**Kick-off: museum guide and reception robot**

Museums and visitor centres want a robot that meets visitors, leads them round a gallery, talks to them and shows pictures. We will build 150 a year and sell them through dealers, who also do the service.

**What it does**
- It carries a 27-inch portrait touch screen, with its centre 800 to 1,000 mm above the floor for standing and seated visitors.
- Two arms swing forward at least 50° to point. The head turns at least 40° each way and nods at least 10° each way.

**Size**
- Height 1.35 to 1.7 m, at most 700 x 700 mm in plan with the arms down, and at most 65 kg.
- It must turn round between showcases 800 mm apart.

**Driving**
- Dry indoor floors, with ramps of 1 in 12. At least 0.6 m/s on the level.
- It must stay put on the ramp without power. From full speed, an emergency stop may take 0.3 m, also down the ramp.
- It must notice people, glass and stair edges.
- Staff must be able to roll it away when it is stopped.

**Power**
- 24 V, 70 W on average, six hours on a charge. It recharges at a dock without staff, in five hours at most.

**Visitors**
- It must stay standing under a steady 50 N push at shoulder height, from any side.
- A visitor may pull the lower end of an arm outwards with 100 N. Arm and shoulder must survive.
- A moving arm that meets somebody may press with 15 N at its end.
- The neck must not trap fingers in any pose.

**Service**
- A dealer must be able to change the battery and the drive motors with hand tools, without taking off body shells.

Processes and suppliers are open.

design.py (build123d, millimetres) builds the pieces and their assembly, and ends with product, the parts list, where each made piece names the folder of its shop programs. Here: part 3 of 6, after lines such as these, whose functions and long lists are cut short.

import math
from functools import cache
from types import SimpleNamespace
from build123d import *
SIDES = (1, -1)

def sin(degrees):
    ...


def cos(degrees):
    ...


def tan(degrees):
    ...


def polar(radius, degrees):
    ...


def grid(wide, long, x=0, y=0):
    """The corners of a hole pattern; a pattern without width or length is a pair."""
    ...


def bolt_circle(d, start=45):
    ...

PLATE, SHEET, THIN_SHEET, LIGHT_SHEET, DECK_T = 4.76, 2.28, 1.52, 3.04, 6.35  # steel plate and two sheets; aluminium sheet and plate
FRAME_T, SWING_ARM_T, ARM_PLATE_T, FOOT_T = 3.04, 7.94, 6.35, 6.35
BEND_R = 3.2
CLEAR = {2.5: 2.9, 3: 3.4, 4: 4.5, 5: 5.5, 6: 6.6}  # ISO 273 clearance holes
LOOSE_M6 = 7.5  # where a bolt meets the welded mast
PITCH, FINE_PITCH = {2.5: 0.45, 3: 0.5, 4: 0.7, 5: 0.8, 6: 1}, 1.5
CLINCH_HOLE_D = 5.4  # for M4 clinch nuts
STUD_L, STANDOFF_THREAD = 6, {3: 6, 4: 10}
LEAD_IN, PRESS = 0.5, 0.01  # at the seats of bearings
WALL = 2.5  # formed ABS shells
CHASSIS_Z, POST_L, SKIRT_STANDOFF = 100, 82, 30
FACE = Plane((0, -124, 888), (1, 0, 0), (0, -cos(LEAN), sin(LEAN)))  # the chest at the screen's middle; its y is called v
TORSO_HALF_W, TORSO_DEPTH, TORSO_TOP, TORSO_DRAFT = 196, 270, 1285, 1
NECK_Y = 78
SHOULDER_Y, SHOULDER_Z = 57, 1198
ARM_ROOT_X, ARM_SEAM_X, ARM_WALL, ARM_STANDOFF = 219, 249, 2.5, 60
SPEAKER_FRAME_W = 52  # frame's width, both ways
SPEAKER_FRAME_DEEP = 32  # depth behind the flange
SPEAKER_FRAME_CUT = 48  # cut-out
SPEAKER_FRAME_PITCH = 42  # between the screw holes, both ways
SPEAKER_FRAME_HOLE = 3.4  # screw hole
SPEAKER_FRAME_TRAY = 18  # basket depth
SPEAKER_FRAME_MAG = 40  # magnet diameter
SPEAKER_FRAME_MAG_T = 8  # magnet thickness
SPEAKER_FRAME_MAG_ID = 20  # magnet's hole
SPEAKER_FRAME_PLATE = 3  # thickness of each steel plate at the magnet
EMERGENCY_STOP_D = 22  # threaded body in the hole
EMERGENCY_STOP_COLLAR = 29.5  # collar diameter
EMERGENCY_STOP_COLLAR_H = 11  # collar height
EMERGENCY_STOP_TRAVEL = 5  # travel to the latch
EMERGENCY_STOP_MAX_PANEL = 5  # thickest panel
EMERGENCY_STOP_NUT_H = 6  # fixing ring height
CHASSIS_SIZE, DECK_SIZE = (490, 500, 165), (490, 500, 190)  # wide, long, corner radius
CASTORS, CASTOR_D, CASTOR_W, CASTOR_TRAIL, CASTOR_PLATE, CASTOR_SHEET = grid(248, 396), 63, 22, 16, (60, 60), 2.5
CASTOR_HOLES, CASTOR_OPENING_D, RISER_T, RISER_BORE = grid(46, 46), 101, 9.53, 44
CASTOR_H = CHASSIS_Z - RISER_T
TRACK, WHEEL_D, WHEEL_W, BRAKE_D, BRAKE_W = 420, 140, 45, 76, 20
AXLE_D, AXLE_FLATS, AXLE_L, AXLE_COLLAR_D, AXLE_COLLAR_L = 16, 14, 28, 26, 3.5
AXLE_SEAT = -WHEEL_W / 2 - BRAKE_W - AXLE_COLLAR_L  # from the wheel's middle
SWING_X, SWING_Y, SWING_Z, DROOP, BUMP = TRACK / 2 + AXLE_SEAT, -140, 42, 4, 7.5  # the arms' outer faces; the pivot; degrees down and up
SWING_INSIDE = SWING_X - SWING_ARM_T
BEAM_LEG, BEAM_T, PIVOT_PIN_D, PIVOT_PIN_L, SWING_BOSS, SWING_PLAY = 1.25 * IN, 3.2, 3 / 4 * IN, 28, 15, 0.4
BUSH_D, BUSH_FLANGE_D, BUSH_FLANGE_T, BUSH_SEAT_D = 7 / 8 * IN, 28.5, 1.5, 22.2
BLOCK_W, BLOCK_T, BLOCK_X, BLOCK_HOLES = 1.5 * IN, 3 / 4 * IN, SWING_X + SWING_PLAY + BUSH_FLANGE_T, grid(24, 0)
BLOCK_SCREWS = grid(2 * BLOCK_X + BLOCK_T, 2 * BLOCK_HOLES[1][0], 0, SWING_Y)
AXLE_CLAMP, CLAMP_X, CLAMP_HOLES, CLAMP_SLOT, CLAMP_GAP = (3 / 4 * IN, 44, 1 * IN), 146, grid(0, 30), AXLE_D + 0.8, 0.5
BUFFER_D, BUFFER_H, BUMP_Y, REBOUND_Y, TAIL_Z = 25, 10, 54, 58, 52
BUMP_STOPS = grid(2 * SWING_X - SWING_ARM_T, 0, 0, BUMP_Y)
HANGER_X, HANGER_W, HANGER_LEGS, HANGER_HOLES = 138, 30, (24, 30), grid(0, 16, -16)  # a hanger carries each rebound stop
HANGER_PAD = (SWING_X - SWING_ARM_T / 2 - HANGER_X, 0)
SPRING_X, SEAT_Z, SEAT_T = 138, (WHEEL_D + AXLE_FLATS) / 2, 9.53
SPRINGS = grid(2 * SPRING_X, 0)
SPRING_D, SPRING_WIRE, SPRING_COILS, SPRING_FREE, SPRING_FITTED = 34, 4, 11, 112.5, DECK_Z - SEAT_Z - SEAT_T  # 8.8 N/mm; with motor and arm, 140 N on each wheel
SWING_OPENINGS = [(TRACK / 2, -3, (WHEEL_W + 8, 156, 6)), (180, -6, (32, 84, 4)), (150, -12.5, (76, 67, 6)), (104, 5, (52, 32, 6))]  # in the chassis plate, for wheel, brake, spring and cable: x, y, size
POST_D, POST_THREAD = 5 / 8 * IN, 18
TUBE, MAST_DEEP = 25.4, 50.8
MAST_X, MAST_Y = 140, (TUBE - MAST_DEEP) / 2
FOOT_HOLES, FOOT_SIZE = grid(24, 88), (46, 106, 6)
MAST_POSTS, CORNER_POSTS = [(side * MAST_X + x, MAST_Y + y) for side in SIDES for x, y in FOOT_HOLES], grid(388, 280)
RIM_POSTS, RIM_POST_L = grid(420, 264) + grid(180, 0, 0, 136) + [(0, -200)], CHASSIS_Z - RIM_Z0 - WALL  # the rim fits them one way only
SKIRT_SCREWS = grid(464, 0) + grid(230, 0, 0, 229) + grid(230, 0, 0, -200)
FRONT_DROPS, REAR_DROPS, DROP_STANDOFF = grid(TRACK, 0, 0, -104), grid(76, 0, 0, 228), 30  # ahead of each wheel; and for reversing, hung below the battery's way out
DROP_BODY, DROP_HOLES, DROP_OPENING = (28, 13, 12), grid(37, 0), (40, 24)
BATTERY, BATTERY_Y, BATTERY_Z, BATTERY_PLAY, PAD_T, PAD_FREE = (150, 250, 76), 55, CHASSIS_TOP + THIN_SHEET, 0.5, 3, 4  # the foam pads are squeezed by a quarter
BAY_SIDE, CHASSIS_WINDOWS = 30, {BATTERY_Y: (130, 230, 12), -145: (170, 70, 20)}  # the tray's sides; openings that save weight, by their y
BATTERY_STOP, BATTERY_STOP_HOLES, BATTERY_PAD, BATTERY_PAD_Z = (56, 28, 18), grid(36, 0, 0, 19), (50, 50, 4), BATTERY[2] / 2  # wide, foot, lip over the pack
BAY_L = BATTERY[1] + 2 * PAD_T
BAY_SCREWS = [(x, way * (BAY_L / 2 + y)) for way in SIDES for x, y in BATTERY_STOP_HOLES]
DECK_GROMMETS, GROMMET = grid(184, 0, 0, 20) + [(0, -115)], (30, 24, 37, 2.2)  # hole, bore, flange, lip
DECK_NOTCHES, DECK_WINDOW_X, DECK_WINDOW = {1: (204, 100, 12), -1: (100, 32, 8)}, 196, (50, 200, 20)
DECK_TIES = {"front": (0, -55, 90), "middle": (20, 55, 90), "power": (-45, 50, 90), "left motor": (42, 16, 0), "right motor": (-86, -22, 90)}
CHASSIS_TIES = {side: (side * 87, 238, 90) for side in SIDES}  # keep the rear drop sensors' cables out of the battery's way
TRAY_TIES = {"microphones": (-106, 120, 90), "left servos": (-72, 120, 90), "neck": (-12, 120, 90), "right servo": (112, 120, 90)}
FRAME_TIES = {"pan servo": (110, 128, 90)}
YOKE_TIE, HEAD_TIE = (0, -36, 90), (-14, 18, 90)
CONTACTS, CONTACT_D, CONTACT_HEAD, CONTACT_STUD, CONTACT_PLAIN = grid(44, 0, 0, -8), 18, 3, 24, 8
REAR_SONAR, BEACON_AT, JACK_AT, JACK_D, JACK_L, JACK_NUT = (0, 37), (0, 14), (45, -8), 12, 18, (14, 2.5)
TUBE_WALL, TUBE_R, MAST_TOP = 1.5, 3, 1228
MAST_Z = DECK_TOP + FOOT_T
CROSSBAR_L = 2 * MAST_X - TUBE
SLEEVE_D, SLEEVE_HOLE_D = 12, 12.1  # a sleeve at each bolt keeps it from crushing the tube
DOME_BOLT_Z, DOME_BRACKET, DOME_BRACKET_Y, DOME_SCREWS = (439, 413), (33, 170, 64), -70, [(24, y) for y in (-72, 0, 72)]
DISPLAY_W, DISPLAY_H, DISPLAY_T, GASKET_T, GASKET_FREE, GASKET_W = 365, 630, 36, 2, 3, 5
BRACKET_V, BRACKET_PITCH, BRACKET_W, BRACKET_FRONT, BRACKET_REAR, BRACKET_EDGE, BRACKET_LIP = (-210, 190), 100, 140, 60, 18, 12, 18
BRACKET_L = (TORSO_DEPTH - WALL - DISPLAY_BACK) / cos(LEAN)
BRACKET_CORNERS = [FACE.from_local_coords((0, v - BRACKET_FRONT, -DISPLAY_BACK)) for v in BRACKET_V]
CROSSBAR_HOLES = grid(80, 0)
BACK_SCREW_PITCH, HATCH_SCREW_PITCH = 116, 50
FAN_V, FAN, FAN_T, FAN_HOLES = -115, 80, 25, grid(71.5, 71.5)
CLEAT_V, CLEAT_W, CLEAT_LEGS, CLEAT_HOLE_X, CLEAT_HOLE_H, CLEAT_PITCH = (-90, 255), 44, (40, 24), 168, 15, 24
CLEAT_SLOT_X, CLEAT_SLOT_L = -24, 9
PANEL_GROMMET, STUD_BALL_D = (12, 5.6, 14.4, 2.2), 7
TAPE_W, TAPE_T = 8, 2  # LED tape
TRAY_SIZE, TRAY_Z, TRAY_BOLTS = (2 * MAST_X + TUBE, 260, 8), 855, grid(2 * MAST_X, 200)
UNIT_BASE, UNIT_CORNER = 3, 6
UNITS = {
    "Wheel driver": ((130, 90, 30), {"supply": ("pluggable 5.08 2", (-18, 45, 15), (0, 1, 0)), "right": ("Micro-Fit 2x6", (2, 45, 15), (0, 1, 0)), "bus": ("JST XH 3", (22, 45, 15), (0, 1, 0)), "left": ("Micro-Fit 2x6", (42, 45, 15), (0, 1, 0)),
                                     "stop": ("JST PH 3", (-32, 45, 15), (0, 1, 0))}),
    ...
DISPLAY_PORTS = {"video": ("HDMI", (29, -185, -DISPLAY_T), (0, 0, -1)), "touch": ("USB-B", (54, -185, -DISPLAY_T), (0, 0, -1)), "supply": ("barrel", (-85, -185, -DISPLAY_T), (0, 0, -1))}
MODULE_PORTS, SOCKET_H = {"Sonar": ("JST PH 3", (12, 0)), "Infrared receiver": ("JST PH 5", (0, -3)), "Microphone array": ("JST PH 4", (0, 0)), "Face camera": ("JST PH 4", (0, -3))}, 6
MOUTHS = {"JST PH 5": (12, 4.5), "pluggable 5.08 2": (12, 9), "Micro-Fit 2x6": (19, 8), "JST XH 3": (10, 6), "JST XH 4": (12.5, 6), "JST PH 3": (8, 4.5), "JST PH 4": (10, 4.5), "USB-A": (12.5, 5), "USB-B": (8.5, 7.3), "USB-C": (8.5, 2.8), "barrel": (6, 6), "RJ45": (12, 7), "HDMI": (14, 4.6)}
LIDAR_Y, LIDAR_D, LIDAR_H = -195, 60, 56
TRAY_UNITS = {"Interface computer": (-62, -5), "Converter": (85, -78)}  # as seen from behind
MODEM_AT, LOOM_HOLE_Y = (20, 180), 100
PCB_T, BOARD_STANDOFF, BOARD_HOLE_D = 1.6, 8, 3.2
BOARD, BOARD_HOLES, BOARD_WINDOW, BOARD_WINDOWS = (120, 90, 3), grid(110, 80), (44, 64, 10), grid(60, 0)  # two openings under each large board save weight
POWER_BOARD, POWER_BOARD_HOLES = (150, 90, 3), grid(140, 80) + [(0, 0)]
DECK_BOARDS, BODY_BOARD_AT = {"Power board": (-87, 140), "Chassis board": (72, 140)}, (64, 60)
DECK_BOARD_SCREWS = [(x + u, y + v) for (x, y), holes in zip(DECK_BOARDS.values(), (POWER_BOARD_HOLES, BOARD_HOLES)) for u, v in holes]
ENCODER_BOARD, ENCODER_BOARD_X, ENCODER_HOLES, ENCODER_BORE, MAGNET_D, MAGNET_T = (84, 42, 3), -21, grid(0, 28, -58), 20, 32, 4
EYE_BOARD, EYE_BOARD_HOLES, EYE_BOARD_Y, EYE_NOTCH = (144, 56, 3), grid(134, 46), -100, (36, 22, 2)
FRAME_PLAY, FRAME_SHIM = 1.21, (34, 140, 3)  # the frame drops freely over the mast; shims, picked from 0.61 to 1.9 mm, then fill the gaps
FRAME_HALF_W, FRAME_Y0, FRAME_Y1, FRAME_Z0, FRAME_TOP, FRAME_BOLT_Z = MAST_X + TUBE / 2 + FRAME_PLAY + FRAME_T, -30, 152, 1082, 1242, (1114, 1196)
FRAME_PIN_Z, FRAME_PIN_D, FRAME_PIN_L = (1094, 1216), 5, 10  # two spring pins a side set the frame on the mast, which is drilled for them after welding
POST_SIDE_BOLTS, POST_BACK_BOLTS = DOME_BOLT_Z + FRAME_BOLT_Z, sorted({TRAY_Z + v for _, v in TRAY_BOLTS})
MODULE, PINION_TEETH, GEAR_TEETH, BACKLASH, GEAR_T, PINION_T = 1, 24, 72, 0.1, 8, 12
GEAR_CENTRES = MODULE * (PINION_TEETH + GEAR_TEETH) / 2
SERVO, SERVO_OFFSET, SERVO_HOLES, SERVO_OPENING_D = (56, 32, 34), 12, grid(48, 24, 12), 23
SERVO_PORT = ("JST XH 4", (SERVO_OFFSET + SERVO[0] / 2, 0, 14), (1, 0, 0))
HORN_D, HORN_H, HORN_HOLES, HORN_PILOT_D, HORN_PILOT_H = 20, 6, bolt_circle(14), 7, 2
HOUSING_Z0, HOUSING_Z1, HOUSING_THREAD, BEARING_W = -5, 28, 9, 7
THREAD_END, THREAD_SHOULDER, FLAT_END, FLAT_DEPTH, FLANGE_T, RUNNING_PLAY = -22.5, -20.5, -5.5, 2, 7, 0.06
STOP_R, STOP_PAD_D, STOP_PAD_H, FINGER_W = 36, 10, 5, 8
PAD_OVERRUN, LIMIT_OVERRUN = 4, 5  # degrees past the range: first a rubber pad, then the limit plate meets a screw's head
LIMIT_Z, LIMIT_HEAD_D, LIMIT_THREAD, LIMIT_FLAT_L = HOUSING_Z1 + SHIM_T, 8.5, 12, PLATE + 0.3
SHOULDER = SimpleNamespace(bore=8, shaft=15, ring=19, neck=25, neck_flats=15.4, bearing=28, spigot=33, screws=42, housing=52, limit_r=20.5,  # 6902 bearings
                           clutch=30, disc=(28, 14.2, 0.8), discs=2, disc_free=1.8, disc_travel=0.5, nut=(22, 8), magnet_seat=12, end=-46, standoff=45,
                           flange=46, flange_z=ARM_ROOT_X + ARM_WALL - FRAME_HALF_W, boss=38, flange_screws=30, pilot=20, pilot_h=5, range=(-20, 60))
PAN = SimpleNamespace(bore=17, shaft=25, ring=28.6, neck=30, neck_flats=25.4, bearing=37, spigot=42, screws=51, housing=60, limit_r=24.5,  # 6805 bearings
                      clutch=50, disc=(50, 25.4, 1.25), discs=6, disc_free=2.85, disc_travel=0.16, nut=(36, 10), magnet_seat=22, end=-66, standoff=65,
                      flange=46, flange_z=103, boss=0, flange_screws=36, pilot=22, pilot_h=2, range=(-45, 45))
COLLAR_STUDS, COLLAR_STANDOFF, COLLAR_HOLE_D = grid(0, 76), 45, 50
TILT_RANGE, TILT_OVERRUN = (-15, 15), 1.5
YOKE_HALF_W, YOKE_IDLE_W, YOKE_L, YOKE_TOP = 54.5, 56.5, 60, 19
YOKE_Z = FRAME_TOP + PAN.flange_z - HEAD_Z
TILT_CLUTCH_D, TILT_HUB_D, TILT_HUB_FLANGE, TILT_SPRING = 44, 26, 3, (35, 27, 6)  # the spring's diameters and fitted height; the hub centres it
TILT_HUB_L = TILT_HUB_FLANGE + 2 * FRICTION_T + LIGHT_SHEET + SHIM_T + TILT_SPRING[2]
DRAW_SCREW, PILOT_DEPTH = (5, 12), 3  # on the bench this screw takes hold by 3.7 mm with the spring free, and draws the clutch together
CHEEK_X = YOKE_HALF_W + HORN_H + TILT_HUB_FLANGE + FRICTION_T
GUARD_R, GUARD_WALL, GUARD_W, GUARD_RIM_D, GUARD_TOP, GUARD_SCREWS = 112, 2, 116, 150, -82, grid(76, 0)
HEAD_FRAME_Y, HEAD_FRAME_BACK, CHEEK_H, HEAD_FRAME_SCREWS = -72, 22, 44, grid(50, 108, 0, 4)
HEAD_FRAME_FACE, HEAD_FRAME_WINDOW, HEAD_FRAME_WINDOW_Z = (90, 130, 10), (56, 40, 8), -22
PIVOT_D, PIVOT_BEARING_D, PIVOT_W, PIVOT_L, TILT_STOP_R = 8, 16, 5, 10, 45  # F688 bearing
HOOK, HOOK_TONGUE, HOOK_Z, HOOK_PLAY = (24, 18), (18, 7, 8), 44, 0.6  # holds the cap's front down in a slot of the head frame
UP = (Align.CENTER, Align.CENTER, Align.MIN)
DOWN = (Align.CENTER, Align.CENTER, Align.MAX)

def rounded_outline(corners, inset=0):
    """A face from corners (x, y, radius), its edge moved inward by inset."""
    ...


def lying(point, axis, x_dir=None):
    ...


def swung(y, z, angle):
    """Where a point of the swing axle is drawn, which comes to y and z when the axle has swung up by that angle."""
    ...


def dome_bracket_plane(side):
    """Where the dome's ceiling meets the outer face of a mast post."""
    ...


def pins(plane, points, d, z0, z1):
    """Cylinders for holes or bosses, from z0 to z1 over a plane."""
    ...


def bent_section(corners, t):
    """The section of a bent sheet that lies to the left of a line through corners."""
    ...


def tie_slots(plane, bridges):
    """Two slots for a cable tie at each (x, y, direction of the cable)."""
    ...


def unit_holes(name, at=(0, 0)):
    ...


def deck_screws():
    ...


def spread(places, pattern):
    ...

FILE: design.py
def make_chassis_plate():
    hanger_screws = [(side * (HANGER_X + x), REBOUND_Y + y) for side in SIDES for x, y in HANGER_HOLES]
    with BuildPart() as plate:
        with BuildSketch():
            RectangleRounded(*CHASSIS_SIZE)
            for y, size in CHASSIS_WINDOWS.items():
                with Locations((0, y)):
                    RectangleRounded(*size, mode=Mode.SUBTRACT)
            for x, y, size in SWING_OPENINGS:
                with Locations(grid(2 * x, 0, 0, y)):
                    RectangleRounded(*size, mode=Mode.SUBTRACT)
            with Locations(FRONT_DROPS):
                RectangleRounded(DROP_BODY[0] + 1, DROP_BODY[1] + 1, 1, mode=Mode.SUBTRACT)
        extrude(amount=PLATE)
        for points, d in ((BLOCK_SCREWS + MAST_POSTS + CORNER_POSTS + RIM_POSTS, CLEAR[6]), (BUMP_STOPS, 6), (spread(CASTORS, CASTOR_HOLES), 5),
                          (spread([(0, BATTERY_Y)], BAY_SCREWS) + hanger_screws, 4), (spread(FRONT_DROPS + REAR_DROPS, DROP_HOLES), 3)):
            with Locations(points):
                Hole(d / 2)
        add(tie_slots(Plane.XY, CHASSIS_TIES.values()), mode=Mode.SUBTRACT)
    return plate.part


def make_deck():
    with BuildPart() as deck:
        with BuildSketch():
            RectangleRounded(*DECK_SIZE)
            for way, size in DECK_NOTCHES.items():
                with Locations((0, way * DECK_SIZE[1] / 2)):
                    RectangleRounded(*size, mode=Mode.SUBTRACT)
            with Locations(grid(2 * DECK_WINDOW_X, 0)):
                RectangleRounded(*DECK_WINDOW, mode=Mode.SUBTRACT)
            with Locations(spread(DECK_BOARDS.values(), BOARD_WINDOWS)):
                RectangleRounded(*BOARD_WINDOW, mode=Mode.SUBTRACT)
        extrude(amount=DECK_T)
        for points, d in ((MAST_POSTS + CORNER_POSTS, CLEAR[6]), (DECK_GROMMETS, GROMMET[0]), (SPRINGS, 6), (SKIRT_SCREWS + deck_screws(), 4), (DECK_BOARD_SCREWS, 3)):
            with Locations(points):
                Hole(d / 2)
        add(tie_slots(Plane.XY, DECK_TIES.values()), mode=Mode.SUBTRACT)
    return deck.part


def make_battery_tray():
    half = BATTERY[0] / 2 + BATTERY_PLAY + THIN_SHEET
    with BuildPart() as tray:
        with BuildSketch(Plane.XZ):
            add(bent_section([(-half, BAY_SIDE), (-half, 0), (half, 0), (half, BAY_SIDE)], THIN_SHEET))
        extrude(amount=BAY_L / 2 + BATTERY_STOP[1], both=True)
        with Locations(BAY_SCREWS):
            Hole(CLEAR[4] / 2)
    return tray.part


def make_battery_stop():
    (wide, foot, lip), high = BATTERY_STOP, BATTERY[2] + BATTERY_PLAY
    with BuildPart() as stop:
        with BuildSketch(Plane.YZ):
            add(bent_section([(-lip, high), (0, high), (0, 0), (foot, 0)], SHEET))
        extrude(amount=wide / 2, both=True)
        with Locations(BATTERY_STOP_HOLES):
            Hole(CLEAR[4] / 2)
    return stop.part


def make_battery_pad():
    with BuildPart() as pad:
        with BuildSketch():
            RectangleRounded(*BATTERY_PAD)
        extrude(amount=PAD_FREE)
    return pad.part


def make_castor_riser():
    with BuildPart() as riser:
        with BuildSketch():
            RectangleRounded(*CASTOR_PLATE, 6)
            Circle(RISER_BORE / 2, mode=Mode.SUBTRACT)
        extrude(amount=RISER_T)
        with Locations(CASTOR_HOLES):
            Hole(CLEAR[5] / 2)
    return riser.part


def make_twist_beam():
    """A length of angle, its corner on the pivot's axis."""
    with BuildPart() as beam:
        with BuildSketch():
            Rectangle(BEAM_LEG, BEAM_T, align=Align.MIN)
            Rectangle(BEAM_T, BEAM_LEG, align=Align.MIN)
        extrude(amount=SWING_INSIDE, both=True)
    return beam.part


def make_pivot_pin():
    return turned([(0, 0), (PIVOT_PIN_D, 0, LEAD_IN), (PIVOT_PIN_D, PIVOT_PIN_L, 1), (0, PIVOT_PIN_L)])


def make_swing_arm():
    """Its x and y are the robot's y and z. The motor's axle goes up into its open fork, and its tail lies between the two stops."""
    nose, low, high, crown = SWING_Y - SWING_BOSS, SWING_Z - SWING_BOSS, SWING_Z + BEAM_LEG + 4, SEAT_Z + 18
    tip, root = (swung(BUMP_Y + y, CHASSIS_Z - BUFFER_H, BUMP) for y in (6, -BUFFER_D - 6))
    fork, mouth = AXLE_D / 2 + 0.15, TAIL_Z - 1
    with BuildPart() as arm:
        with BuildSketch():
            add(rounded_outline([(nose, low, 14), (SWING_Y + 12, low, 30), (SWING_Y + 70, TAIL_Z, 60), (tip[0], TAIL_Z, 3), (*tip, 3), (*root, 6),
                                 (18, crown, 10), (-18, crown, 20), (SWING_Y + 82, high, 60), (nose, high, 10)]))
            add(rounded_outline([(-fork - 4, mouth, 0), (fork + 4, mouth, 0), (fork, mouth + 10, 0), (fork, SEAT_Z + 0.5, 3), (-fork, SEAT_Z + 0.5, 3), (-fork, mouth + 10, 0)]), mode=Mode.SUBTRACT)
            with Locations((SWING_Y, SWING_Z)):
                Circle(PIVOT_PIN_D / 2 + 0.1, mode=Mode.SUBTRACT)
        extrude(amount=SWING_ARM_T)
    return arm.part


def hanger_depth():
    """From the chassis plate down to the seat of the rebound stop, whose rear edge the arm's tail meets."""
    return CHASSIS_Z + STOP_PAD_H - SWING_Z - (TAIL_Z - SWING_Z) / cos(DROOP) + (REBOUND_Y + STOP_PAD_D / 2 - SWING_Y) * tan(DROOP)


def make_rebound_hanger():
    (upper, lower), low = HANGER_LEGS, -hanger_depth()
    with BuildPart() as hanger:
        with BuildSketch(Plane.XZ):
            add(bent_section([(lower, low), (0, low), (0, 0), (-upper, 0)], SHEET))
        extrude(amount=HANGER_W / 2, both=True)
        for points, d in ((HANGER_HOLES, CLEAR[4]), ([HANGER_PAD], 4)):
            with Locations(points):
                Hole(d / 2)
    return hanger.part


def make_spring_seat():
    with BuildPart() as seat:
        with BuildSketch():
            RectangleRounded(2 * (SWING_INSIDE - SPRING_X), AXLE_CLAMP[1], 3)
        extrude(amount=SEAT_T)
        with Locations([(0, 0)] + spread([(CLAMP_X - SPRING_X, 0)], CLAMP_HOLES)):
            Hole(6 / 2)
    return seat.part


def make_axle_clamp():
    """Its top is z = 0, and stays clear of the seat, so that the screws' whole force bears on the axle's flats."""
    with BuildPart() as clamp:
        Box(*AXLE_CLAMP, align=DOWN)
        Box(AXLE_CLAMP[0], CLAMP_SLOT, AXLE_FLATS - CLAMP_GAP, align=DOWN, mode=Mode.SUBTRACT)
        with Locations(CLAMP_HOLES):
            Hole(CLEAR[6] / 2)
    return clamp.part


def make_pivot_block():
    """The pivot pin runs along z, and y is up. Both blocks are slid onto their pins before they are screwed down, and so line themselves up."""
    top = lying((0, CHASSIS_Z - SWING_Z, BLOCK_T / 2), (0, 1, 0), (1, 0, 0))
    with BuildPart() as block:
        with Locations((0, -SWING_BOSS)):
            Box(BLOCK_W, SWING_BOSS + CHASSIS_Z - SWING_Z, BLOCK_T, align=(Align.CENTER, Align.MIN, Align.MIN))
        Hole(BUSH_SEAT_D / 2)
        Cone(BUSH_SEAT_D / 2 + LEAD_IN, BUSH_SEAT_D / 2, LEAD_IN, align=UP, mode=Mode.SUBTRACT)
        add(tapped(top, BLOCK_HOLES, 6, POST_THREAD), mode=Mode.SUBTRACT)
    return block.part


def ring(outer, inner, length):
    with BuildPart() as tube:
        Cylinder(outer / 2, length, align=UP)
        Hole(inner / 2)
    return tube.part


def make_wheel_spring():
    return ring(SPRING_D, SPRING_D - 2 * SPRING_WIRE, SPRING_FITTED)


def make_mast_foot():
    with BuildPart() as foot:
        with BuildSketch():
            RectangleRounded(*FOOT_SIZE)
        extrude(amount=FOOT_T)
        with Locations(FOOT_HOLES + [(0, 0)]):  # the middle one drains the post
            Hole(CLEAR[6] / 2)
    return foot.part

def box_tube(length, deep=TUBE):
    with BuildPart() as tube:
        with BuildSketch():
            RectangleRounded(TUBE, deep, TUBE_R)
            RectangleRounded(TUBE - 2 * TUBE_WALL, deep - 2 * TUBE_WALL, TUBE_R - TUBE_WALL, mode=Mode.SUBTRACT)
        extrude(amount=length)
    return tube.part


def make_mast_post():
    with BuildPart() as post:
        add(box_tube(MAST_TOP - MAST_Z, MAST_DEEP))
        add(pins(Plane.YZ, [(0, z - MAST_Z) for z in FRAME_PIN_Z], FRAME_PIN_D, -TUBE, TUBE), mode=Mode.SUBTRACT)
        add(pins(Plane.YZ, [(0, z - MAST_Z) for z in POST_SIDE_BOLTS], SLEEVE_HOLE_D, -TUBE, TUBE), mode=Mode.SUBTRACT)
        add(pins(Plane.XZ, [(0, z - MAST_Z) for z in POST_BACK_BOLTS], SLEEVE_HOLE_D, -MAST_DEEP, MAST_DEEP), mode=Mode.SUBTRACT)
    return post.part


def make_crossbar():
    with BuildPart() as bar:
        add(box_tube(CROSSBAR_L))
        add(pins(Plane.XZ, [(0, CROSSBAR_L / 2 + x) for x, _ in CROSSBAR_HOLES], SLEEVE_HOLE_D, -TUBE, TUBE), mode=Mode.SUBTRACT)
    return bar.part


def sleeve(length):
    return turned([(CLEAR[6], 0), (SLEEVE_D, 0, LEAD_IN), (SLEEVE_D, length, LEAD_IN), (CLEAR[6], length)])


def make_mast_sleeve():
    return sleeve(TUBE)


def make_tray_sleeve():
    return sleeve(MAST_DEEP)


def make_dome_bracket():
    """It lies on its top. Each bolt has two holes, so that it serves on either side."""
    wide, long, high = DOME_BRACKET
    bolts = [dome_bracket_plane(1).to_local_coords(Vector(MAST_X, MAST_Y, z)) for z in DOME_BOLT_Z]
    with BuildPart() as bracket:
        with BuildSketch(Plane.XZ):
            add(bent_section([(0, high), (0, 0), (wide, 0)], SHEET))
        extrude(amount=long / 2, both=True)
        add(pins(Plane.YZ, [(side * bolt.Y, -bolt.Z) for bolt in bolts for side in SIDES], CLEAR[6], 0, SHEET), mode=Mode.SUBTRACT)
        with Locations(DOME_SCREWS):
            Hole(CLINCH_HOLE_D / 2)
    return bracket.part


def make_screen_bracket():
    """A channel from the display to the torso's back, with holes for both crossbars."""
    front, rear = (Plane((0, y, 0), (1, 0, 0), FACE.z_dir) for y in (0, BRACKET_L))
    ends = [plane.from_local_coords((0, high + BRACKET_EDGE)) for plane, high in ((front, BRACKET_FRONT), (rear, BRACKET_REAR))]
    half = BRACKET_W / 2 + BEND_R + 2 * SHEET
    with BuildPart() as bracket:
        with BuildSketch(Plane.YZ):
            add(bent_section([(ends[0].Y, ends[0].Z), (0, 0), (BRACKET_L, 0), (ends[1].Y, ends[1].Z)], SHEET))
        extrude(amount=BRACKET_W / 2, both=True)
        with BuildSketch(Plane.XZ.offset(-BRACKET_L / 2)):
            add(bent_section([(-half, BRACKET_LIP), (-half, 0), (half, 0), (half, BRACKET_LIP)], SHEET))
        extrude(amount=BRACKET_L / 2 - BRACKET_LIP, both=True)
        add(pins(front, grid(BRACKET_PITCH, 0, 0, BRACKET_FRONT), CLEAR[5], -SHEET, 0), mode=Mode.SUBTRACT)
        add(pins(rear, grid(BACK_SCREW_PITCH, 0, 0, BRACKET_REAR) + grid(HATCH_SCREW_PITCH, 0, 0, BRACKET_REAR), CLINCH_HOLE_D, 0, SHEET), mode=Mode.SUBTRACT)
        add(pins(Plane.XY, spread([(0, -corner.Y) for corner in BRACKET_CORNERS], CROSSBAR_HOLES), LOOSE_M6, 0, SHEET), mode=Mode.SUBTRACT)
        add(pins(Plane.XY, unit_holes("Modem", MODEM_AT), CLINCH_HOLE_D, 0, SHEET) + pins(Plane.XY, [(0, LOOM_HOLE_Y)], GROMMET[0], 0, SHEET), mode=Mode.SUBTRACT)
    return bracket.part


def make_shell_bracket():
    foot, high = CLEAT_LEGS
    side = lying((0, 0, 0), (cos(TORSO_DRAFT), 0, -sin(TORSO_DRAFT)), (0, 1, 0))
    with BuildPart() as bracket:
        with BuildSketch(Plane.XZ):
            add(bent_section([(-foot, 0), (0, 0), (high * tan(TORSO_DRAFT), high)], SHEET))
        extrude(amount=CLEAT_W / 2, both=True)
        with BuildSketch(), Locations(grid(0, CLEAT_PITCH, CLEAT_SLOT_X)):
            SlotOverall(CLEAT_SLOT_L, CLEAR[4])
        extrude(amount=SHEET, mode=Mode.SUBTRACT)
        add(pins(side, grid(CLEAT_PITCH, 0, 0, CLEAT_HOLE_H), CLINCH_HOLE_D, -SHEET, 0), mode=Mode.SUBTRACT)
    return bracket.part


def make_electronics_tray():
    with BuildPart() as tray:
        with BuildSketch():
            RectangleRounded(*TRAY_SIZE)
            with Locations(spread([BODY_BOARD_AT, TRAY_UNITS["Interface computer"]], BOARD_WINDOWS)):
                RectangleRounded(*BOARD_WINDOW, mode=Mode.SUBTRACT)
        extrude(amount=LIGHT_SHEET)
        units = [p for name, at in TRAY_UNITS.items() for p in unit_holes(name, at)]
        for points, d in ((TRAY_BOLTS, LOOSE_M6), (units, CLINCH_HOLE_D), (spread([BODY_BOARD_AT], BOARD_HOLES), 3)):
            with Locations(points):
                Hole(d / 2)
        add(tie_slots(Plane.XY, TRAY_TIES.values()), mode=Mode.SUBTRACT)
    return tray.part


def joint_planes():
    """The left shoulder, the right shoulder and the pan joint, on the shoulder frame."""
    return [lying((side * FRAME_HALF_W, SHOULDER_Y, SHOULDER_Z), (side, 0, 0), (0, 1, 0)) for side in SIDES] + [Plane((0, NECK_Y, FRAME_TOP))]


def encoder_planes():
    """On the shoulder frame's inside, facing inward; each board's screws lie toward -x."""
    return [Plane(plane.offset(-FRAME_T).origin, x_dir, -plane.z_dir) for plane, x_dir in zip(joint_planes(), ((0, 0, 1), (0, 0, 1), (1, 0, 0)))]


def stop_pads(joint):
    swing = (joint.range[1] - joint.range[0]) / 2 + PAD_OVERRUN + math.degrees(math.asin((FINGER_W + STOP_PAD_D) / 2 / STOP_R))
    return [polar(STOP_R, 180 + side * swing) for side in SIDES]


def servo_holes(plane, x):
    return pins(plane, [(x, 0)], SERVO_OPENING_D, -FRAME_T, 0) + pins(plane, spread([(x, 0)], SERVO_HOLES), CLEAR[3], -FRAME_T, 0)


def make_shoulder_frame():
    with BuildPart() as frame:
        with BuildSketch(Plane.XZ.offset(-FRAME_Y1)):
            add(bent_section([(FRAME_HALF_W, FRAME_Z0), (FRAME_HALF_W, FRAME_TOP), (-FRAME_HALF_W, FRAME_TOP), (-FRAME_HALF_W, FRAME_Z0)], FRAME_T))
        extrude(amount=FRAME_Y1 - FRAME_Y0)
        with BuildSketch(Plane.YZ):  # the legs narrow to the mast posts
            Polygon((-FRAME_Y0, FRAME_Z0), (FRAME_Y1, FRAME_Z0), (FRAME_Y1, SHOULDER_Z - SERVO[1]), align=None)
        extrude(amount=2 * FRAME_HALF_W, both=True, mode=Mode.SUBTRACT)
        for plane, joint in zip(joint_planes(), (SHOULDER, SHOULDER, PAN)):
            holes = pins(plane, [(0, 0)], joint.spigot + 0.2, -FRAME_T, 0) + pins(plane, bolt_circle(joint.screws), CLEAR[4], -FRAME_T, 0) + pins(plane, stop_pads(joint), 4, -FRAME_T, 0)
            add(holes + servo_holes(plane, GEAR_CENTRES), mode=Mode.SUBTRACT)
        for heights, d in ((FRAME_BOLT_Z, LOOSE_M6), (FRAME_PIN_Z, FRAME_PIN_D)):
            add(pins(Plane.YZ, [(MAST_Y, z) for z in heights], d, -FRAME_HALF_W, FRAME_HALF_W), mode=Mode.SUBTRACT)
        add([pin for plane in encoder_planes() for pin in pins(plane, ENCODER_HOLES, 3, -FRAME_T, 0)] + pins(joint_planes()[2], COLLAR_STUDS, 4, -FRAME_T, 0), mode=Mode.SUBTRACT)
        add(tie_slots(Plane.XY.offset(FRAME_TOP), FRAME_TIES.values()), mode=Mode.SUBTRACT)
    return frame.part


def make_frame_shim():
    middle = sum(FRAME_PIN_Z) / 2
    with BuildPart() as shim:
        with BuildSketch():
            RectangleRounded(*FRAME_SHIM)
        extrude(amount=FRAME_PLAY)
        with Locations([(0, z - middle) for z in FRAME_BOLT_Z + FRAME_PIN_Z]):
            Hole(LOOSE_M6 / 2)
    return shim.part


def tilt_servo_plane():
    return lying((YOKE_HALF_W, 0, 0), (-1, 0, 0), (0, 0, -1))


def make_yoke():
    """The idle leg reaches forward to the stop pin."""
    base, idle = Plane.XY.offset(YOKE_Z), Plane.YZ.offset(-YOKE_IDLE_W - FRAME_T)
    left, right = YOKE_HALF_W + FRAME_T, idle.origin.X
    with BuildPart() as yoke:
        with BuildSketch(Plane.XZ):
            add(bent_section([(right, YOKE_TOP), (right, YOKE_Z), (left, YOKE_Z), (left, YOKE_TOP)], FRAME_T))
        extrude(amount=YOKE_L / 2, both=True)
        fillet(yoke.edges().filter_by(Axis.X).group_by(Axis.Z)[-1], 8)
        with BuildSketch(idle):
            RectangleRounded(TILT_STOP_R + 10, 2 * YOKE_TOP, 8, align=(Align.MAX, Align.CENTER))
        extrude(amount=FRAME_T)
        add(pins(base, [(0, 0)], PAN.pilot + 0.3, 0, FRAME_T) + pins(base, bolt_circle(PAN.flange_screws), CLEAR[4], 0, FRAME_T), mode=Mode.SUBTRACT)
        add(pins(idle, [(0, 0), (-TILT_STOP_R, 0)], 6.2, 0, FRAME_T) + servo_holes(tilt_servo_plane(), 0), mode=Mode.SUBTRACT)
        add([tie_slots(idle, [YOKE_TIE]), *pins(base, GUARD_SCREWS, CLEAR[3], 0, FRAME_T)], mode=Mode.SUBTRACT)
    return yoke.part


def make_head_frame():
    half = CHEEK_X + LIGHT_SHEET
    driven, idle, front = Plane.YZ.offset(CHEEK_X), Plane.YZ.offset(-half), Plane.XZ.offset(-HEAD_FRAME_Y)
    with BuildPart() as frame:
        with BuildSketch():
            add(bent_section([(-half, HEAD_FRAME_BACK), (-half, HEAD_FRAME_Y), (half, HEAD_FRAME_Y), (half, HEAD_FRAME_BACK)], LIGHT_SHEET))
        extrude(amount=CHEEK_H / 2, both=True)
        fillet(frame.edges().filter_by(Axis.X).group_by(Axis.Y)[-1], 18)
        with BuildSketch(front):
            RectangleRounded(*HEAD_FRAME_FACE)
        extrude(amount=-LIGHT_SHEET)
        with BuildSketch(front), Locations((0, HEAD_FRAME_WINDOW_Z)):  # the leads of the eyes and the camera pass here
            RectangleRounded(*HEAD_FRAME_WINDOW)
        with BuildSketch(front), Locations((0, HOOK_Z + HOOK_TONGUE[2] / 2)):
            RectangleRounded(HOOK_TONGUE[0] + 4, HOOK_TONGUE[2] + 2 * HOOK_PLAY, 1)
        extrude(amount=-LIGHT_SHEET, mode=Mode.SUBTRACT)
        add(pins(driven, [(0, 0)], TILT_HUB_D, 0, LIGHT_SHEET) + pins(idle, ENCODER_HOLES, 3, 0, LIGHT_SHEET), mode=Mode.SUBTRACT)
        add(pins(idle, [(0, 0)], PIVOT_BEARING_D - PRESS, 0, LIGHT_SHEET) + pins(front, HEAD_FRAME_SCREWS, CLEAR[4], -LIGHT_SHEET, 0), mode=Mode.SUBTRACT)
        with BuildSketch(idle):  # the stop pin runs in this slot
            swing = TILT_RANGE[1] + TILT_OVERRUN
            SlotArc(Edge.make_circle(TILT_STOP_R, start_angle=180 - swing, end_angle=180 + swing), PIVOT_D + 0.8)
        extrude(amount=LIGHT_SHEET, dir=(1, 0, 0), mode=Mode.SUBTRACT)
        add(tie_slots(front, [HEAD_TIE]), mode=Mode.SUBTRACT)
    return frame.part


# ---------------------------------------------------------------- turned pieces, gears and clutches


def turned(profile):
    """A body of revolution about z from corners (diameter, z); a third number chamfers that corner."""
    points = [Vector(c[0] / 2, c[1]) for c in profile]
    outline = []
    for k, (corner, point) in enumerate(zip(profile, points)):
        outline += [point + (other - point).normalized() * corner[2] for other in (points[k - 1], points[(k + 1) % len(points)])] if corner[2:] else [point]
    with BuildPart() as body:
        with BuildSketch(Plane.XZ):
            Polygon(*outline, align=None)
        revolve(axis=Axis.Z)
    return body.part


def tapped(plane, points, d, depth):
    """Blind tapped holes that go down from a plane, drilled three pitches deeper."""
    core, drilled = d - PITCH[d], depth + 3 * PITCH[d]
    hole = turned([(0, 0), (d, 0), (d, -depth), (core, -depth), (core, -drilled), (0, -drilled - 0.3 * core)])
    return [plane * Pos(*p) * hole for p in points]


def post(length):
    with BuildPart() as bar:
        add(turned([(0, 0), (POST_D, 0, LEAD_IN), (POST_D, length, LEAD_IN), (0, length)]))
        for end in (Plane.XY.offset(length), Plane.YX):
            add(tapped(end, [(0, 0)], 6, POST_THREAD), mode=Mode.SUBTRACT)
    return bar.part


def make_deck_post():
    return post(POST_L)


def make_rim_post():
    return post(RIM_POST_L)


def make_charging_contact():
    return turned([(0, -CONTACT_STUD), (5, -CONTACT_STUD, LEAD_IN), (5, 0), (CONTACT_D, 0), (CONTACT_D, CONTACT_HEAD, 1), (0, CONTACT_HEAD)])


def housing(joint):
    seat, waist, low, high = joint.bearing - PRESS, joint.bearing - 3, HOUSING_Z0 + BEARING_W, HOUSING_Z1 - BEARING_W
    with BuildPart() as body:
        add(turned([(seat, HOUSING_Z0, LEAD_IN), (joint.spigot, HOUSING_Z0, LEAD_IN), (joint.spigot, 0), (joint.housing, 0, LEAD_IN), (joint.housing, HOUSING_Z1, 1),
                    (seat, HOUSING_Z1, LEAD_IN), (seat, high), (waist, high), (waist, low), (seat, low)]))
        add(tapped(Plane.YX, bolt_circle(joint.screws), 4, HOUSING_THREAD) + tapped(Plane.XY.offset(HOUSING_Z1), [(-joint.limit_r, 0)], 5, LIMIT_THREAD), mode=Mode.SUBTRACT)
    return body.part


def shaft(joint):
    thread, journal, face, tip = joint.shaft - 1, joint.shaft - RUNNING_PLAY, joint.flange_z, joint.flange_z + joint.pilot_h
    # A shoulder's boss reaches through the arm's shell, so that the screws clamp metal to metal.
    seat = [(joint.flange, face - ARM_WALL, LEAD_IN), (joint.boss, face - ARM_WALL), (joint.boss, face, LEAD_IN)] if joint.boss else [(joint.flange, face, LEAD_IN)]
    with BuildPart() as body:
        add(turned([(joint.bore, joint.end, LEAD_IN), (joint.magnet_seat, joint.end, LEAD_IN), (joint.magnet_seat, joint.end + MAGNET_T), (thread, joint.end + MAGNET_T, LEAD_IN),
                    (thread, THREAD_SHOULDER), (journal, THREAD_SHOULDER + LEAD_IN), (journal, FLAT_END - LEAD_IN), (joint.shaft, FLAT_END),
                    (joint.shaft, LIMIT_Z), (joint.neck, LIMIT_Z, LEAD_IN), (joint.neck, face - FLANGE_T, LEAD_IN), (joint.flange, face - FLANGE_T, LEAD_IN), *seat,
                    (joint.pilot, face), (joint.pilot, tip, LEAD_IN), (joint.bore, tip, LEAD_IN)]))
        with Locations((joint.shaft / 2 - FLAT_DEPTH, 0, FLAT_END)):  # the flat that drives both clutch plates
            Box(joint.shaft, joint.shaft, -joint.end, align=(Align.MIN, Align.CENTER, Align.MAX), mode=Mode.SUBTRACT)
        with Locations((0, 0, LIMIT_Z)), PolarLocations(joint.neck_flats / 2, 2):  # the two for the limit plate
            Box(joint.neck, joint.neck, LIMIT_FLAT_L, align=(Align.MIN, Align.CENTER, Align.MIN), mode=Mode.SUBTRACT)
        add(pins(Plane.XY, bolt_circle(joint.flange_screws), 4, face - FLANGE_T, face), mode=Mode.SUBTRACT)
    return body.part


def limit_plate(joint):
    """Takes a visitor's full force at either end of the range: 100 N at the arm's tip are 42 N m."""
    middle, swing = 180 + sum(joint.range) / 2, (joint.range[1] - joint.range[0]) / 2 + LIMIT_OVERRUN
    with BuildSketch() as keyed:
        Circle(joint.neck / 2 + 0.15)
        Rectangle(joint.neck_flats + 0.3, joint.housing, mode=Mode.INTERSECT)
    with BuildPart() as plate:
        with BuildSketch():
            Circle(joint.limit_r + 2.5)
            SlotArc(Edge.make_circle(joint.limit_r, start_angle=middle - swing, end_angle=middle + swing), LIMIT_HEAD_D + 0.8, mode=Mode.SUBTRACT)
            add(keyed.sketch, mode=Mode.SUBTRACT)
        extrude(amount=PLATE)
    return plate.part


def bearing_spacer(joint):
    return ring(joint.ring, joint.shaft + 0.2, HOUSING_Z1 - HOUSING_Z0 - 2 * BEARING_W)


def clutch_plate(joint, finger=False):
    """Keyed to the shaft's flat. The finger meets the stop pads, and points away from the servo in mid-range."""
    with BuildSketch() as keyed:
        Circle(joint.shaft / 2 + 0.1)
        with Locations((joint.shaft / 2 - FLAT_DEPTH + 0.1, 0)):
            Rectangle(joint.shaft, joint.shaft, align=(Align.MIN, Align.CENTER), mode=Mode.SUBTRACT)
    with BuildPart() as plate:
        with BuildSketch():
            Circle(joint.clutch / 2)
            if finger:
                with Locations(Rot(0, 0, 180 + sum(joint.range) / 2)), Locations((STOP_R / 2, 0)):
                    SlotCenterToCenter(STOP_R, FINGER_W)
            add(keyed.sketch, mode=Mode.SUBTRACT)
        extrude(amount=SHEET)
    return plate.part


def spur_gear(teeth, width, bore, holes=()):
    """Involute teeth of 20 degrees, one of them on +x."""
    pitch = MODULE * teeth / 2
    base, root, tip = pitch * cos(20), pitch - 1.25 * MODULE, pitch + MODULE

    def half_tooth(r):
        pressure = math.acos(min(base / r, 1))
        return math.degrees((math.pi * MODULE / 2 - BACKLASH) / (2 * pitch) + tan(20) - math.radians(20) - math.tan(pressure) + pressure)

    edges = []
    for middle in (360 * k / teeth for k in range(teeth)):
        rising, falling = ([polar(r, middle + side * half_tooth(r)) for r in (root, pitch, tip)] for side in (-1, 1))
        edges += [Edge.make_three_point_arc(*rising), Edge.make_line(rising[2], falling[2]), Edge.make_three_point_arc(*falling[::-1]), Edge.make_line(falling[0], polar(root, middle + 360 / teeth - half_tooth(root)))]
    with BuildPart() as gear:
        extrude(Face(Wire(edges)), width, dir=(0, 0, 1))
        add(turned([(0, 0), (bore + 0.6, 0), (bore, 0.3), (bore, width - 0.3), (bore + 0.6, width), (0, width)]), mode=Mode.SUBTRACT)
        if holes:
            with Locations(holes):
                Hole(CLEAR[2.5] / 2)
    return gear.part


def make_pinion():
    return spur_gear(PINION_TEETH, PINION_T, HORN_PILOT_D, HORN_HOLES)


def make_shoulder_housing():
    return housing(SHOULDER)


def make_shoulder_shaft():
    return shaft(SHOULDER)


def make_shoulder_spacer():
    return bearing_spacer(SHOULDER)


def make_shoulder_stop_plate():
    return clutch_plate(SHOULDER, finger=True)


def make_shoulder_clutch_plate():
    return clutch_plate(SHOULDER)


def make_shoulder_limit_plate():
    return limit_plate(SHOULDER)


def make_shoulder_gear():
    return spur_gear(GEAR_TEETH, GEAR_T, SHOULDER.shaft)


def make_pan_housing():
    return housing(PAN)


def make_pan_shaft():
    return shaft(PAN)


def make_pan_spacer():
    return bearing_spacer(PAN)


def make_pan_stop_plate():
    return clutch_plate(PAN, finger=True)


def make_pan_clutch_plate():
    return clutch_plate(PAN)


def make_pan_limit_plate():
    return limit_plate(PAN)


def make_pan_gear():
    return spur_gear(GEAR_TEETH, GEAR_T, PAN.shaft)


def make_tilt_hub():
    journal, d = TILT_HUB_D - RUNNING_PLAY, DRAW_SCREW[0]
    with BuildPart() as hub:
        add(turned([(HORN_PILOT_D, 0, LEAD_IN), (TILT_CLUTCH_D, 0, LEAD_IN), (TILT_CLUTCH_D, TILT_HUB_FLANGE, LEAD_IN), (journal, TILT_HUB_FLANGE), (journal, TILT_HUB_L, LEAD_IN),
                    (d, TILT_HUB_L), (d, PILOT_DEPTH), (HORN_PILOT_D, PILOT_DEPTH)]))
        with Locations(HORN_HOLES):
            Hole(CLEAR[2.5] / 2)
    return hub.part


def make_tilt_clutch_plate():
    """Screwed down hard on the hub, it sets the wave spring's height."""
    with BuildPart() as plate:
        Cylinder(TILT_SPRING[0] / 2 + 2, SHEET, align=UP)
        Hole(CLEAR[DRAW_SCREW[0]] / 2)
        with Locations(HORN_HOLES):
            Hole(CLEAR[2.5] / 2)
    return plate.part


# ---------------------------------------------------------------- bare boards


def bare_board(size=BOARD, holes=BOARD_HOLES):
    with BuildPart() as board:
        with BuildSketch():
            RectangleRounded(*size)
        extrude(amount=PCB_T)
        with Locations(holes):
            Hole(BOARD_HOLE_D / 2)
    return board.part


def make_power_board():
    return bare_board(POWER_BOARD, POWER_BOARD_HOLES)


def make_chassis_board():
    return bare_board()


def make_body_board():
    return bare_board()


def make_encoder_board():
    """It lies across the end of a joint's shaft, whose wires pass through it."""
    with BuildPart() as board:
        with BuildSketch():
            with Locations((ENCODER_BOARD_X, 0)):
                RectangleRounded(*ENCODER_BOARD)
            Circle(ENCODER_BORE / 2, mode=Mode.SUBTRACT)
        extrude(amount=PCB_T)
        with Locations(ENCODER_HOLES):
            Hole(BOARD_HOLE_D / 2)
    return board.part


def make_eye_board():
    with BuildPart() as board:
        with BuildSketch():
            RectangleRounded(*EYE_BOARD)
            with Locations((0, -EYE_BOARD[1] / 2)):
                RectangleRounded(*EYE_NOTCH, mode=Mode.SUBTRACT)
        extrude(amount=PCB_T)
        with Locations(EYE_BOARD_HOLES):
            Hole(BOARD_HOLE_D / 2)
    return board.part


# ---------------------------------------------------------------- bought units


def make_hub_motor_stator():
    """The axle runs along z, outward, from the wheel's middle. The brake's case lies inboard of the wheel."""
    end, back, front = AXLE_SEAT - AXLE_L, AXLE_SEAT + AXLE_COLLAR_L, -WHEEL_W / 2 - 0.5
    with BuildPart() as stator:
        add(turned([(0, end), (AXLE_D, end, LEAD_IN), (AXLE_D, AXLE_SEAT), (AXLE_COLLAR_D, AXLE_SEAT), (AXLE_COLLAR_D, back), (BRAKE_D, back, 2), (BRAKE_D, front), (AXLE_D, front),
                    (AXLE_D, -15), (96, -15), (96, 15), (AXLE_D, 15), (AXLE_D, 19), (0, 19)]))
        with Locations([(0, side * (AXLE_FLATS + AXLE_D) / 2, end) for side in SIDES]):
            Box(AXLE_D, AXLE_D, AXLE_L, align=UP, mode=Mode.SUBTRACT)
    return stator.part


def make_hub_motor_wheel():
    bore, half = AXLE_D + 0.1, WHEEL_W / 2
    with BuildPart() as wheel:
        add(turned([(bore, -half), (WHEEL_D, -half), (WHEEL_D, half), (0, half), (0, 19.1), (bore, 19.1), (bore, 15.1), (97, 15.1), (97, -15.1), (bore, -15.1)]))
        fillet(wheel.edges().filter_by(GeomType.CIRCLE).group_by(SortBy.RADIUS)[-1], 8)
    return wheel.part


def make_castor_plate():
    with BuildPart() as plate:
        with BuildSketch():
            RectangleRounded(*CASTOR_PLATE, 6)
        extrude(amount=-CASTOR_SHEET)
        with Locations(CASTOR_HOLES):
            Hole(CLEAR[5] / 2)
        add(turned([(0, -1), (36, -1), (46, -6.9), (10, -6.9), (10, -14.1), (15, -14.1), (10, -16.5), (0, -16.5)]))  # upper race and king pin
    return plate.part


def make_castor_fork():
    axle = (CASTOR_TRAIL, CASTOR_D / 2 - CASTOR_H)
    with BuildPart() as fork:
        with BuildSketch(Plane.YZ):
            add(rounded_outline([(-25, -11.5, 0), (-25, -20, 0), (axle[0] - 6, axle[1] - 12, 8), (axle[0] + 12, axle[1] - 10, 8), (25, -11.5, 0)]))
        extrude(amount=13 + CASTOR_SHEET, both=True)
        with Locations((0, 0, -14)):
            Box(26, CASTOR_H, CASTOR_H, align=DOWN, mode=Mode.SUBTRACT)
        add(pins(Plane.XY, [(0, 0)], 48, -11.5, -7) + pins(Plane.YZ, [axle], 8, -18, 18))  # lower race and axle
        add(pins(Plane.XY, [(0, 0)], 10.1, -14, 0), mode=Mode.SUBTRACT)
    return fork.part


def make_castor_wheel():
    half = [(8.1, 12.8), (18, 12.8), (18, 5), (42, 5), (46, CASTOR_W / 2), (CASTOR_D, CASTOR_W / 2, 3)]
    return turned(half + [(d, -z, *rest) for d, z, *rest in half[::-1]])


def make_pivot_bush():
    bore = PIVOT_PIN_D + 0.12
    return turned([(bore, -BUSH_FLANGE_T, LEAD_IN), (BUSH_FLANGE_D, -BUSH_FLANGE_T), (BUSH_FLANGE_D, 0), (BUSH_D, 0), (BUSH_D, BLOCK_T, LEAD_IN), (bore, BLOCK_T)])


def make_charging_socket():
    return turned([(0, -JACK_L), (JACK_D, -JACK_L, LEAD_IN), (JACK_D, 0), (15, 0), (15, 2, LEAD_IN), (5.7, 2), (5.7, -8), (2.5, -8), (2.5, 0, LEAD_IN), (0, 0)])


def make_ball_stud():
    """Its M4 thread points up; the ball lies in the grommet's far mouth."""
    _, neck, _, lip = PANEL_GROMMET
    grip, barb = WALL + 2 * lip - 1, (STUD_BALL_D - neck) / 2
    return turned([(0, STUD_L), (4, STUD_L, LEAD_IN), (4, 0), (neck, 0), (neck, -grip), (STUD_BALL_D, -grip - barb), (STUD_BALL_D, -grip - 2), (3, -grip - 5), (0, -grip - 5)])


def buffer(d, high, stud):
    """A rubber buffer on z = 0 with its threaded stud below."""
    return turned([(0, -STUD_L), (stud, -STUD_L), (stud, 0), (d, 0), (d, high, 0.5), (0, high)])


def make_battery():
    with BuildPart() as pack:
        Box(*BATTERY, align=UP)
        fillet(pack.edges(), 4)
    return pack.part


def sockets(ports):
    planes = [(MOUTHS[kind], lying(at, out, (0, 1, 0) if out[0] else (1, 0, 0))) for kind, at, out in ports]
    return [Solid.make_box(wide, high, 6, Plane(plane.from_local_coords((-wide / 2, -high / 2, -6)), plane.x_dir, plane.z_dir)) for (wide, high), plane in planes]


def boxed_unit(name, fins=0):
    """A case with a screw in each corner."""
    (wide, long, high), ports = UNITS[name]
    with BuildPart() as unit:
        with BuildSketch():
            RectangleRounded(wide, long, 3)
        extrude(amount=high)
        with BuildSketch(Plane.XY.offset(UNIT_BASE)), Locations(grid(wide, long)):
            RectangleRounded(4 * UNIT_CORNER, 4 * UNIT_CORNER, 4)
        if fins:
            with BuildSketch(Plane.XY.offset(high - 5)), GridLocations(8, 0, fins, 1):
                Rectangle(5, long)
        extrude(amount=high, mode=Mode.SUBTRACT)
        add(pins(Plane.XY, unit_holes(name), CLEAR[4], 0, UNIT_BASE) + sockets(ports.values()), mode=Mode.SUBTRACT)
    return unit.part


def make_lidar():
    with BuildPart() as lidar:
        add(boxed_unit("Lidar"))
        add(turned([(0, UNIT_BASE), (LIDAR_D, UNIT_BASE), (LIDAR_D, LIDAR_H, 3), (0, LIDAR_H)]))
    return lidar.part


def display_holes():
    return [(x, v) for v in BRACKET_V for x, _ in grid(BRACKET_PITCH, 0)], [p for v in CLEAT_V for p in grid(2 * CLEAT_HOLE_X, CLEAT_PITCH, 0, v)]


def make_display():
    """Its glass is z = 0."""
    with BuildPart() as display:
        Box(DISPLAY_W, DISPLAY_H, DISPLAY_T, align=DOWN)
        add(pins(Plane.XY.offset(-DISPLAY_T), sum(display_holes(), []), 4, 0, 10) + sockets(DISPLAY_PORTS.values()), mode=Mode.SUBTRACT)
    return display.part


def sensor_module(name, size, holes, eyes, eye_d, eye_l, drop=0):
    """A small board under z = 0, with its transducers or lens above and its socket below."""
    kind, at = MODULE_PORTS[name]
    with BuildPart() as module:
        with Locations((0, -drop)):
            Box(*size, PCB_T, align=DOWN)
        add(pins(Plane.XY, eyes, eye_d, 0, eye_l))
        with Locations((*at, -PCB_T)):
            Box(*(size + 1.2 for size in MOUTHS[kind]), SOCKET_H, align=DOWN)
            Box(*MOUTHS[kind], SOCKET_H, align=DOWN, mode=Mode.SUBTRACT)
        with Locations(holes):
            Hole(BOARD_HOLE_D / 2)
    return module.part


def eared_sensor(size, holes):
    """A sensor that looks along z, with two mounting ears under z = 0."""
    with BuildPart() as sensor:
        Box(*size, align=UP)
        with BuildSketch():
            RectangleRounded(2 * holes[1][0] + 8, size[1], 3)
        extrude(amount=-PCB_T)
        with Locations(holes):
            Hole(BOARD_HOLE_D / 2)
        add(pins(Plane.XY.offset(size[2]), grid(0.6 * size[0], 0), size[1] / 2, -1, 0), mode=Mode.SUBTRACT)  # lenses
    return sensor.part


def led_tape(ends):
    a, b = (Vector(*p) for p in ends)
    with BuildPart() as tape:
        with Locations(lying((a + b) / 2, (0, 0, 1), b - a)):
            Box((b - a).length, TAPE_W, TAPE_T, align=UP)
    return tape.part


def make_servo_case():
    """Its mounting face is z = 0, and the horn stands out below."""
    with BuildPart() as case:
        with BuildSketch(), Locations((SERVO_OFFSET, 0)):
            RectangleRounded(*SERVO[:2], 3)
        extrude(amount=SERVO[2])
        add(pins(Plane.XY, SERVO_HOLES, 3, 0, 8) + sockets([SERVO_PORT]), mode=Mode.SUBTRACT)
        add(turned([(0, 0), (10.06, 0), (10.06, 7.95), (13, 7.95), (13, 10.05), (0, 10.05)]), mode=Mode.SUBTRACT)
    return case.part


def make_servo_horn():
    pilot = HORN_PILOT_D - 0.04
    with BuildPart() as horn:
        add(turned([(0, -HORN_H - HORN_PILOT_H), (pilot, -HORN_H - HORN_PILOT_H, 0.3), (pilot, -HORN_H), (HORN_D, -HORN_H), (HORN_D, -0.2), (10, -0.2), (10, 8), (12.8, 8), (12.8, 10), (0, 10)]))
        add(pins(Plane.XY, HORN_HOLES, 2.5, -HORN_H, 0), mode=Mode.SUBTRACT)
    return horn.part


def inner_ring(bore, outer, width):
    return turned([(bore, 0, 0.3), (outer, 0), (outer, width), (bore, width, 0.3)])


def outer_ring(inner, outer, width, flange=0):
    """With its two seals, which lie a little below the faces."""
    lip = [(outer, width - 1), (flange, width - 1), (flange, width)] if flange else [(outer, width, 0.3)]
    return turned([(inner + 0.1, 0.4), (outer - 3, 0.4), (outer - 3, 0), (outer, 0, 0.3), *lip, (outer - 3, width), (outer - 3, width - 0.4), (inner + 0.1, width - 0.4)])


def disc_spring(joint):
    """As fitted."""
    (outer, inner, t), high = joint.disc, joint.disc_free - joint.disc_travel
    return turned([(outer, 0), (outer, t), (inner, high), (inner, high - t)])


def grommet(panel, size=GROMMET):
    """The panel lies under z = 0."""
    hole, bore, flange, lip = size
    return turned([(bore, lip, 1), (bore, -panel - lip, 1), (flange, -panel - lip, 1), (flange, -panel), (hole, -panel), (hole, 0), (flange, 0), (flange, lip, 1)])


def make_fan():
    with BuildPart() as fan:
        with BuildSketch():
            RectangleRounded(FAN, FAN, 4)
            Circle(FAN / 2 - 2, mode=Mode.SUBTRACT)
            Circle(16)
            with PolarLocations(27, 7):
                Rectangle(26, 2, rotation=20)
            with Locations(FAN_HOLES):
                Circle(4 / 2, mode=Mode.SUBTRACT)
        extrude(amount=FAN_T)
    return fan.part

def make_speaker_frame_frame():
    a, b = SPEAKER_FRAME_CUT / 2 - 1.5, min(SPEAKER_FRAME_MAG / 2 + 3, SPEAKER_FRAME_CUT / 2 - 2)
    with BuildPart() as frame:
        with BuildSketch(Plane.XZ):  # 0.8 mm sheet, pressed to a bowl
            with BuildLine():
                Polyline((0, -SPEAKER_FRAME_TRAY), (b, -SPEAKER_FRAME_TRAY), (a + 0.9, 0), (a + 0.9, 0.8), (a, 0.8), (b - 0.9, -SPEAKER_FRAME_TRAY + 0.8), (0, -SPEAKER_FRAME_TRAY + 0.8), close=True)
            make_face()
        revolve(axis=Axis.Z)
        with PolarLocations((a + b) / 2, 4):
            with Locations((0, 0, -SPEAKER_FRAME_TRAY * 0.48)):
                Box(12, SPEAKER_FRAME_CUT * 0.42, SPEAKER_FRAME_TRAY * 0.5, mode=Mode.SUBTRACT)  # windows behind the cone
        with BuildSketch():
            with BuildSketch(mode=Mode.PRIVATE) as rounds:
                Circle(SPEAKER_FRAME_W / 2)
                with GridLocations(SPEAKER_FRAME_PITCH, SPEAKER_FRAME_PITCH, 2, 2):
                    Circle(SPEAKER_FRAME_HOLE)
            make_hull(rounds.sketch.edges())
            Circle(a, mode=Mode.SUBTRACT)
            with GridLocations(SPEAKER_FRAME_PITCH, SPEAKER_FRAME_PITCH, 2, 2):
                Circle(SPEAKER_FRAME_HOLE / 2, mode=Mode.SUBTRACT)
        extrude(amount=0.8)
        with Locations((0, 0, -SPEAKER_FRAME_TRAY), (0, 0, -SPEAKER_FRAME_TRAY - SPEAKER_FRAME_PLATE - SPEAKER_FRAME_MAG_T)):
            Cylinder(SPEAKER_FRAME_MAG / 2 - 1, SPEAKER_FRAME_PLATE, align=(Align.CENTER, Align.CENTER, Align.MAX))
        with Locations((0, 0, -SPEAKER_FRAME_TRAY)):
            Cylinder(SPEAKER_FRAME_MAG_ID / 2 - 2, SPEAKER_FRAME_DEEP - SPEAKER_FRAME_TRAY, align=(Align.CENTER, Align.CENTER, Align.MAX))  # the pole
    return frame.part


def make_speaker_frame_magnet():
    with BuildPart() as magnet:
        with Locations((0, 0, -SPEAKER_FRAME_TRAY - SPEAKER_FRAME_PLATE)):
            Cylinder(SPEAKER_FRAME_MAG / 2, SPEAKER_FRAME_MAG_T, align=(Align.CENTER, Align.CENTER, Align.MAX))
            Cylinder(SPEAKER_FRAME_MAG_ID / 2, SPEAKER_FRAME_MAG_T, align=(Align.CENTER, Align.CENTER, Align.MAX), mode=Mode.SUBTRACT)
        chamfer(magnet.edges().filter_by(GeomType.CIRCLE), 0.5)
    return magnet.part


def make_speaker_frame_cone():
    a, c, low, roll = SPEAKER_FRAME_CUT / 2 - 1.5, SPEAKER_FRAME_MAG_ID / 2 - 1.4, -SPEAKER_FRAME_TRAY + 2.5, 0.08 * SPEAKER_FRAME_W
    with BuildPart() as cone:
        with BuildSketch(Plane.XZ):  # edge, half-round roll, cone and dust cap: one curve drawn twice, 0.4 mm apart
            with BuildLine():
                for z in (0.8, 1.2):
                    Line((a + 1.5, z), (a - 0.5, z))
                    ThreePointArc((a - 0.5, z), (a - 0.5 - roll / 2, z + 0.35 * roll), (a - 0.5 - roll, z))
                    Line((a - 0.5 - roll, z), (c, low + z))
                    ThreePointArc((c, low + z), (c / 2, low + z + 0.26 * c), (0, low + z + 0.35 * c))
                Line((a + 1.5, 0.8), (a + 1.5, 1.2))
                Line((0, low + 0.35 * c + 0.8), (0, low + 0.35 * c + 1.2))
            make_face()
        revolve(axis=Axis.Z)
        with BuildSketch(Plane.XY.offset(0.8)):  # the card ring that holds the edge down
            Circle(SPEAKER_FRAME_W / 2 - 0.5)
            Circle(a + 0.5, mode=Mode.SUBTRACT)
            with GridLocations(SPEAKER_FRAME_PITCH, SPEAKER_FRAME_PITCH, 2, 2):
                Circle(SPEAKER_FRAME_HOLE, mode=Mode.SUBTRACT)
        extrude(amount=1.2)
    return cone.part


def make_speaker_frame_terminals():
    inner = SPEAKER_FRAME_MAG / 2 - 0.9
    long = min(SPEAKER_FRAME_CUT / 2 - 0.8, SPEAKER_FRAME_MAG / 2 + 8) - inner  # so that the tags pass the cut-out
    with BuildPart() as terminals:
        with Locations((0, -inner, -SPEAKER_FRAME_TRAY)):
            Box(10, 2.8, 1, align=(Align.CENTER, Align.MAX, Align.MAX))  # fibre board under the bowl's floor
        with Locations((-3, -inner, -SPEAKER_FRAME_TRAY - 1), (3, -inner, -SPEAKER_FRAME_TRAY - 1)):
            Box(2.4, long, 0.5, align=(Align.CENTER, Align.MAX, Align.MAX))
    return terminals.part


def make_emergency_stop_body():
    with BuildPart() as body:
        Cylinder(EMERGENCY_STOP_COLLAR / 2, EMERGENCY_STOP_COLLAR_H, align=(Align.CENTER, Align.CENTER, Align.MIN))
        fillet(body.edges().group_by(Axis.Z)[-1], 1.2)
        Cylinder(EMERGENCY_STOP_D / 2, EMERGENCY_STOP_MAX_PANEL + EMERGENCY_STOP_NUT_H + 2, rotation=(180, 0, 0), align=(Align.CENTER, Align.CENTER, Align.MIN))
        with Locations((0, 0, EMERGENCY_STOP_COLLAR_H)):
            Cylinder(0.41 * EMERGENCY_STOP_D + 0.15, 2 * EMERGENCY_STOP_TRAVEL + 2, mode=Mode.SUBTRACT)  # the head's stem slides here
    return body.part
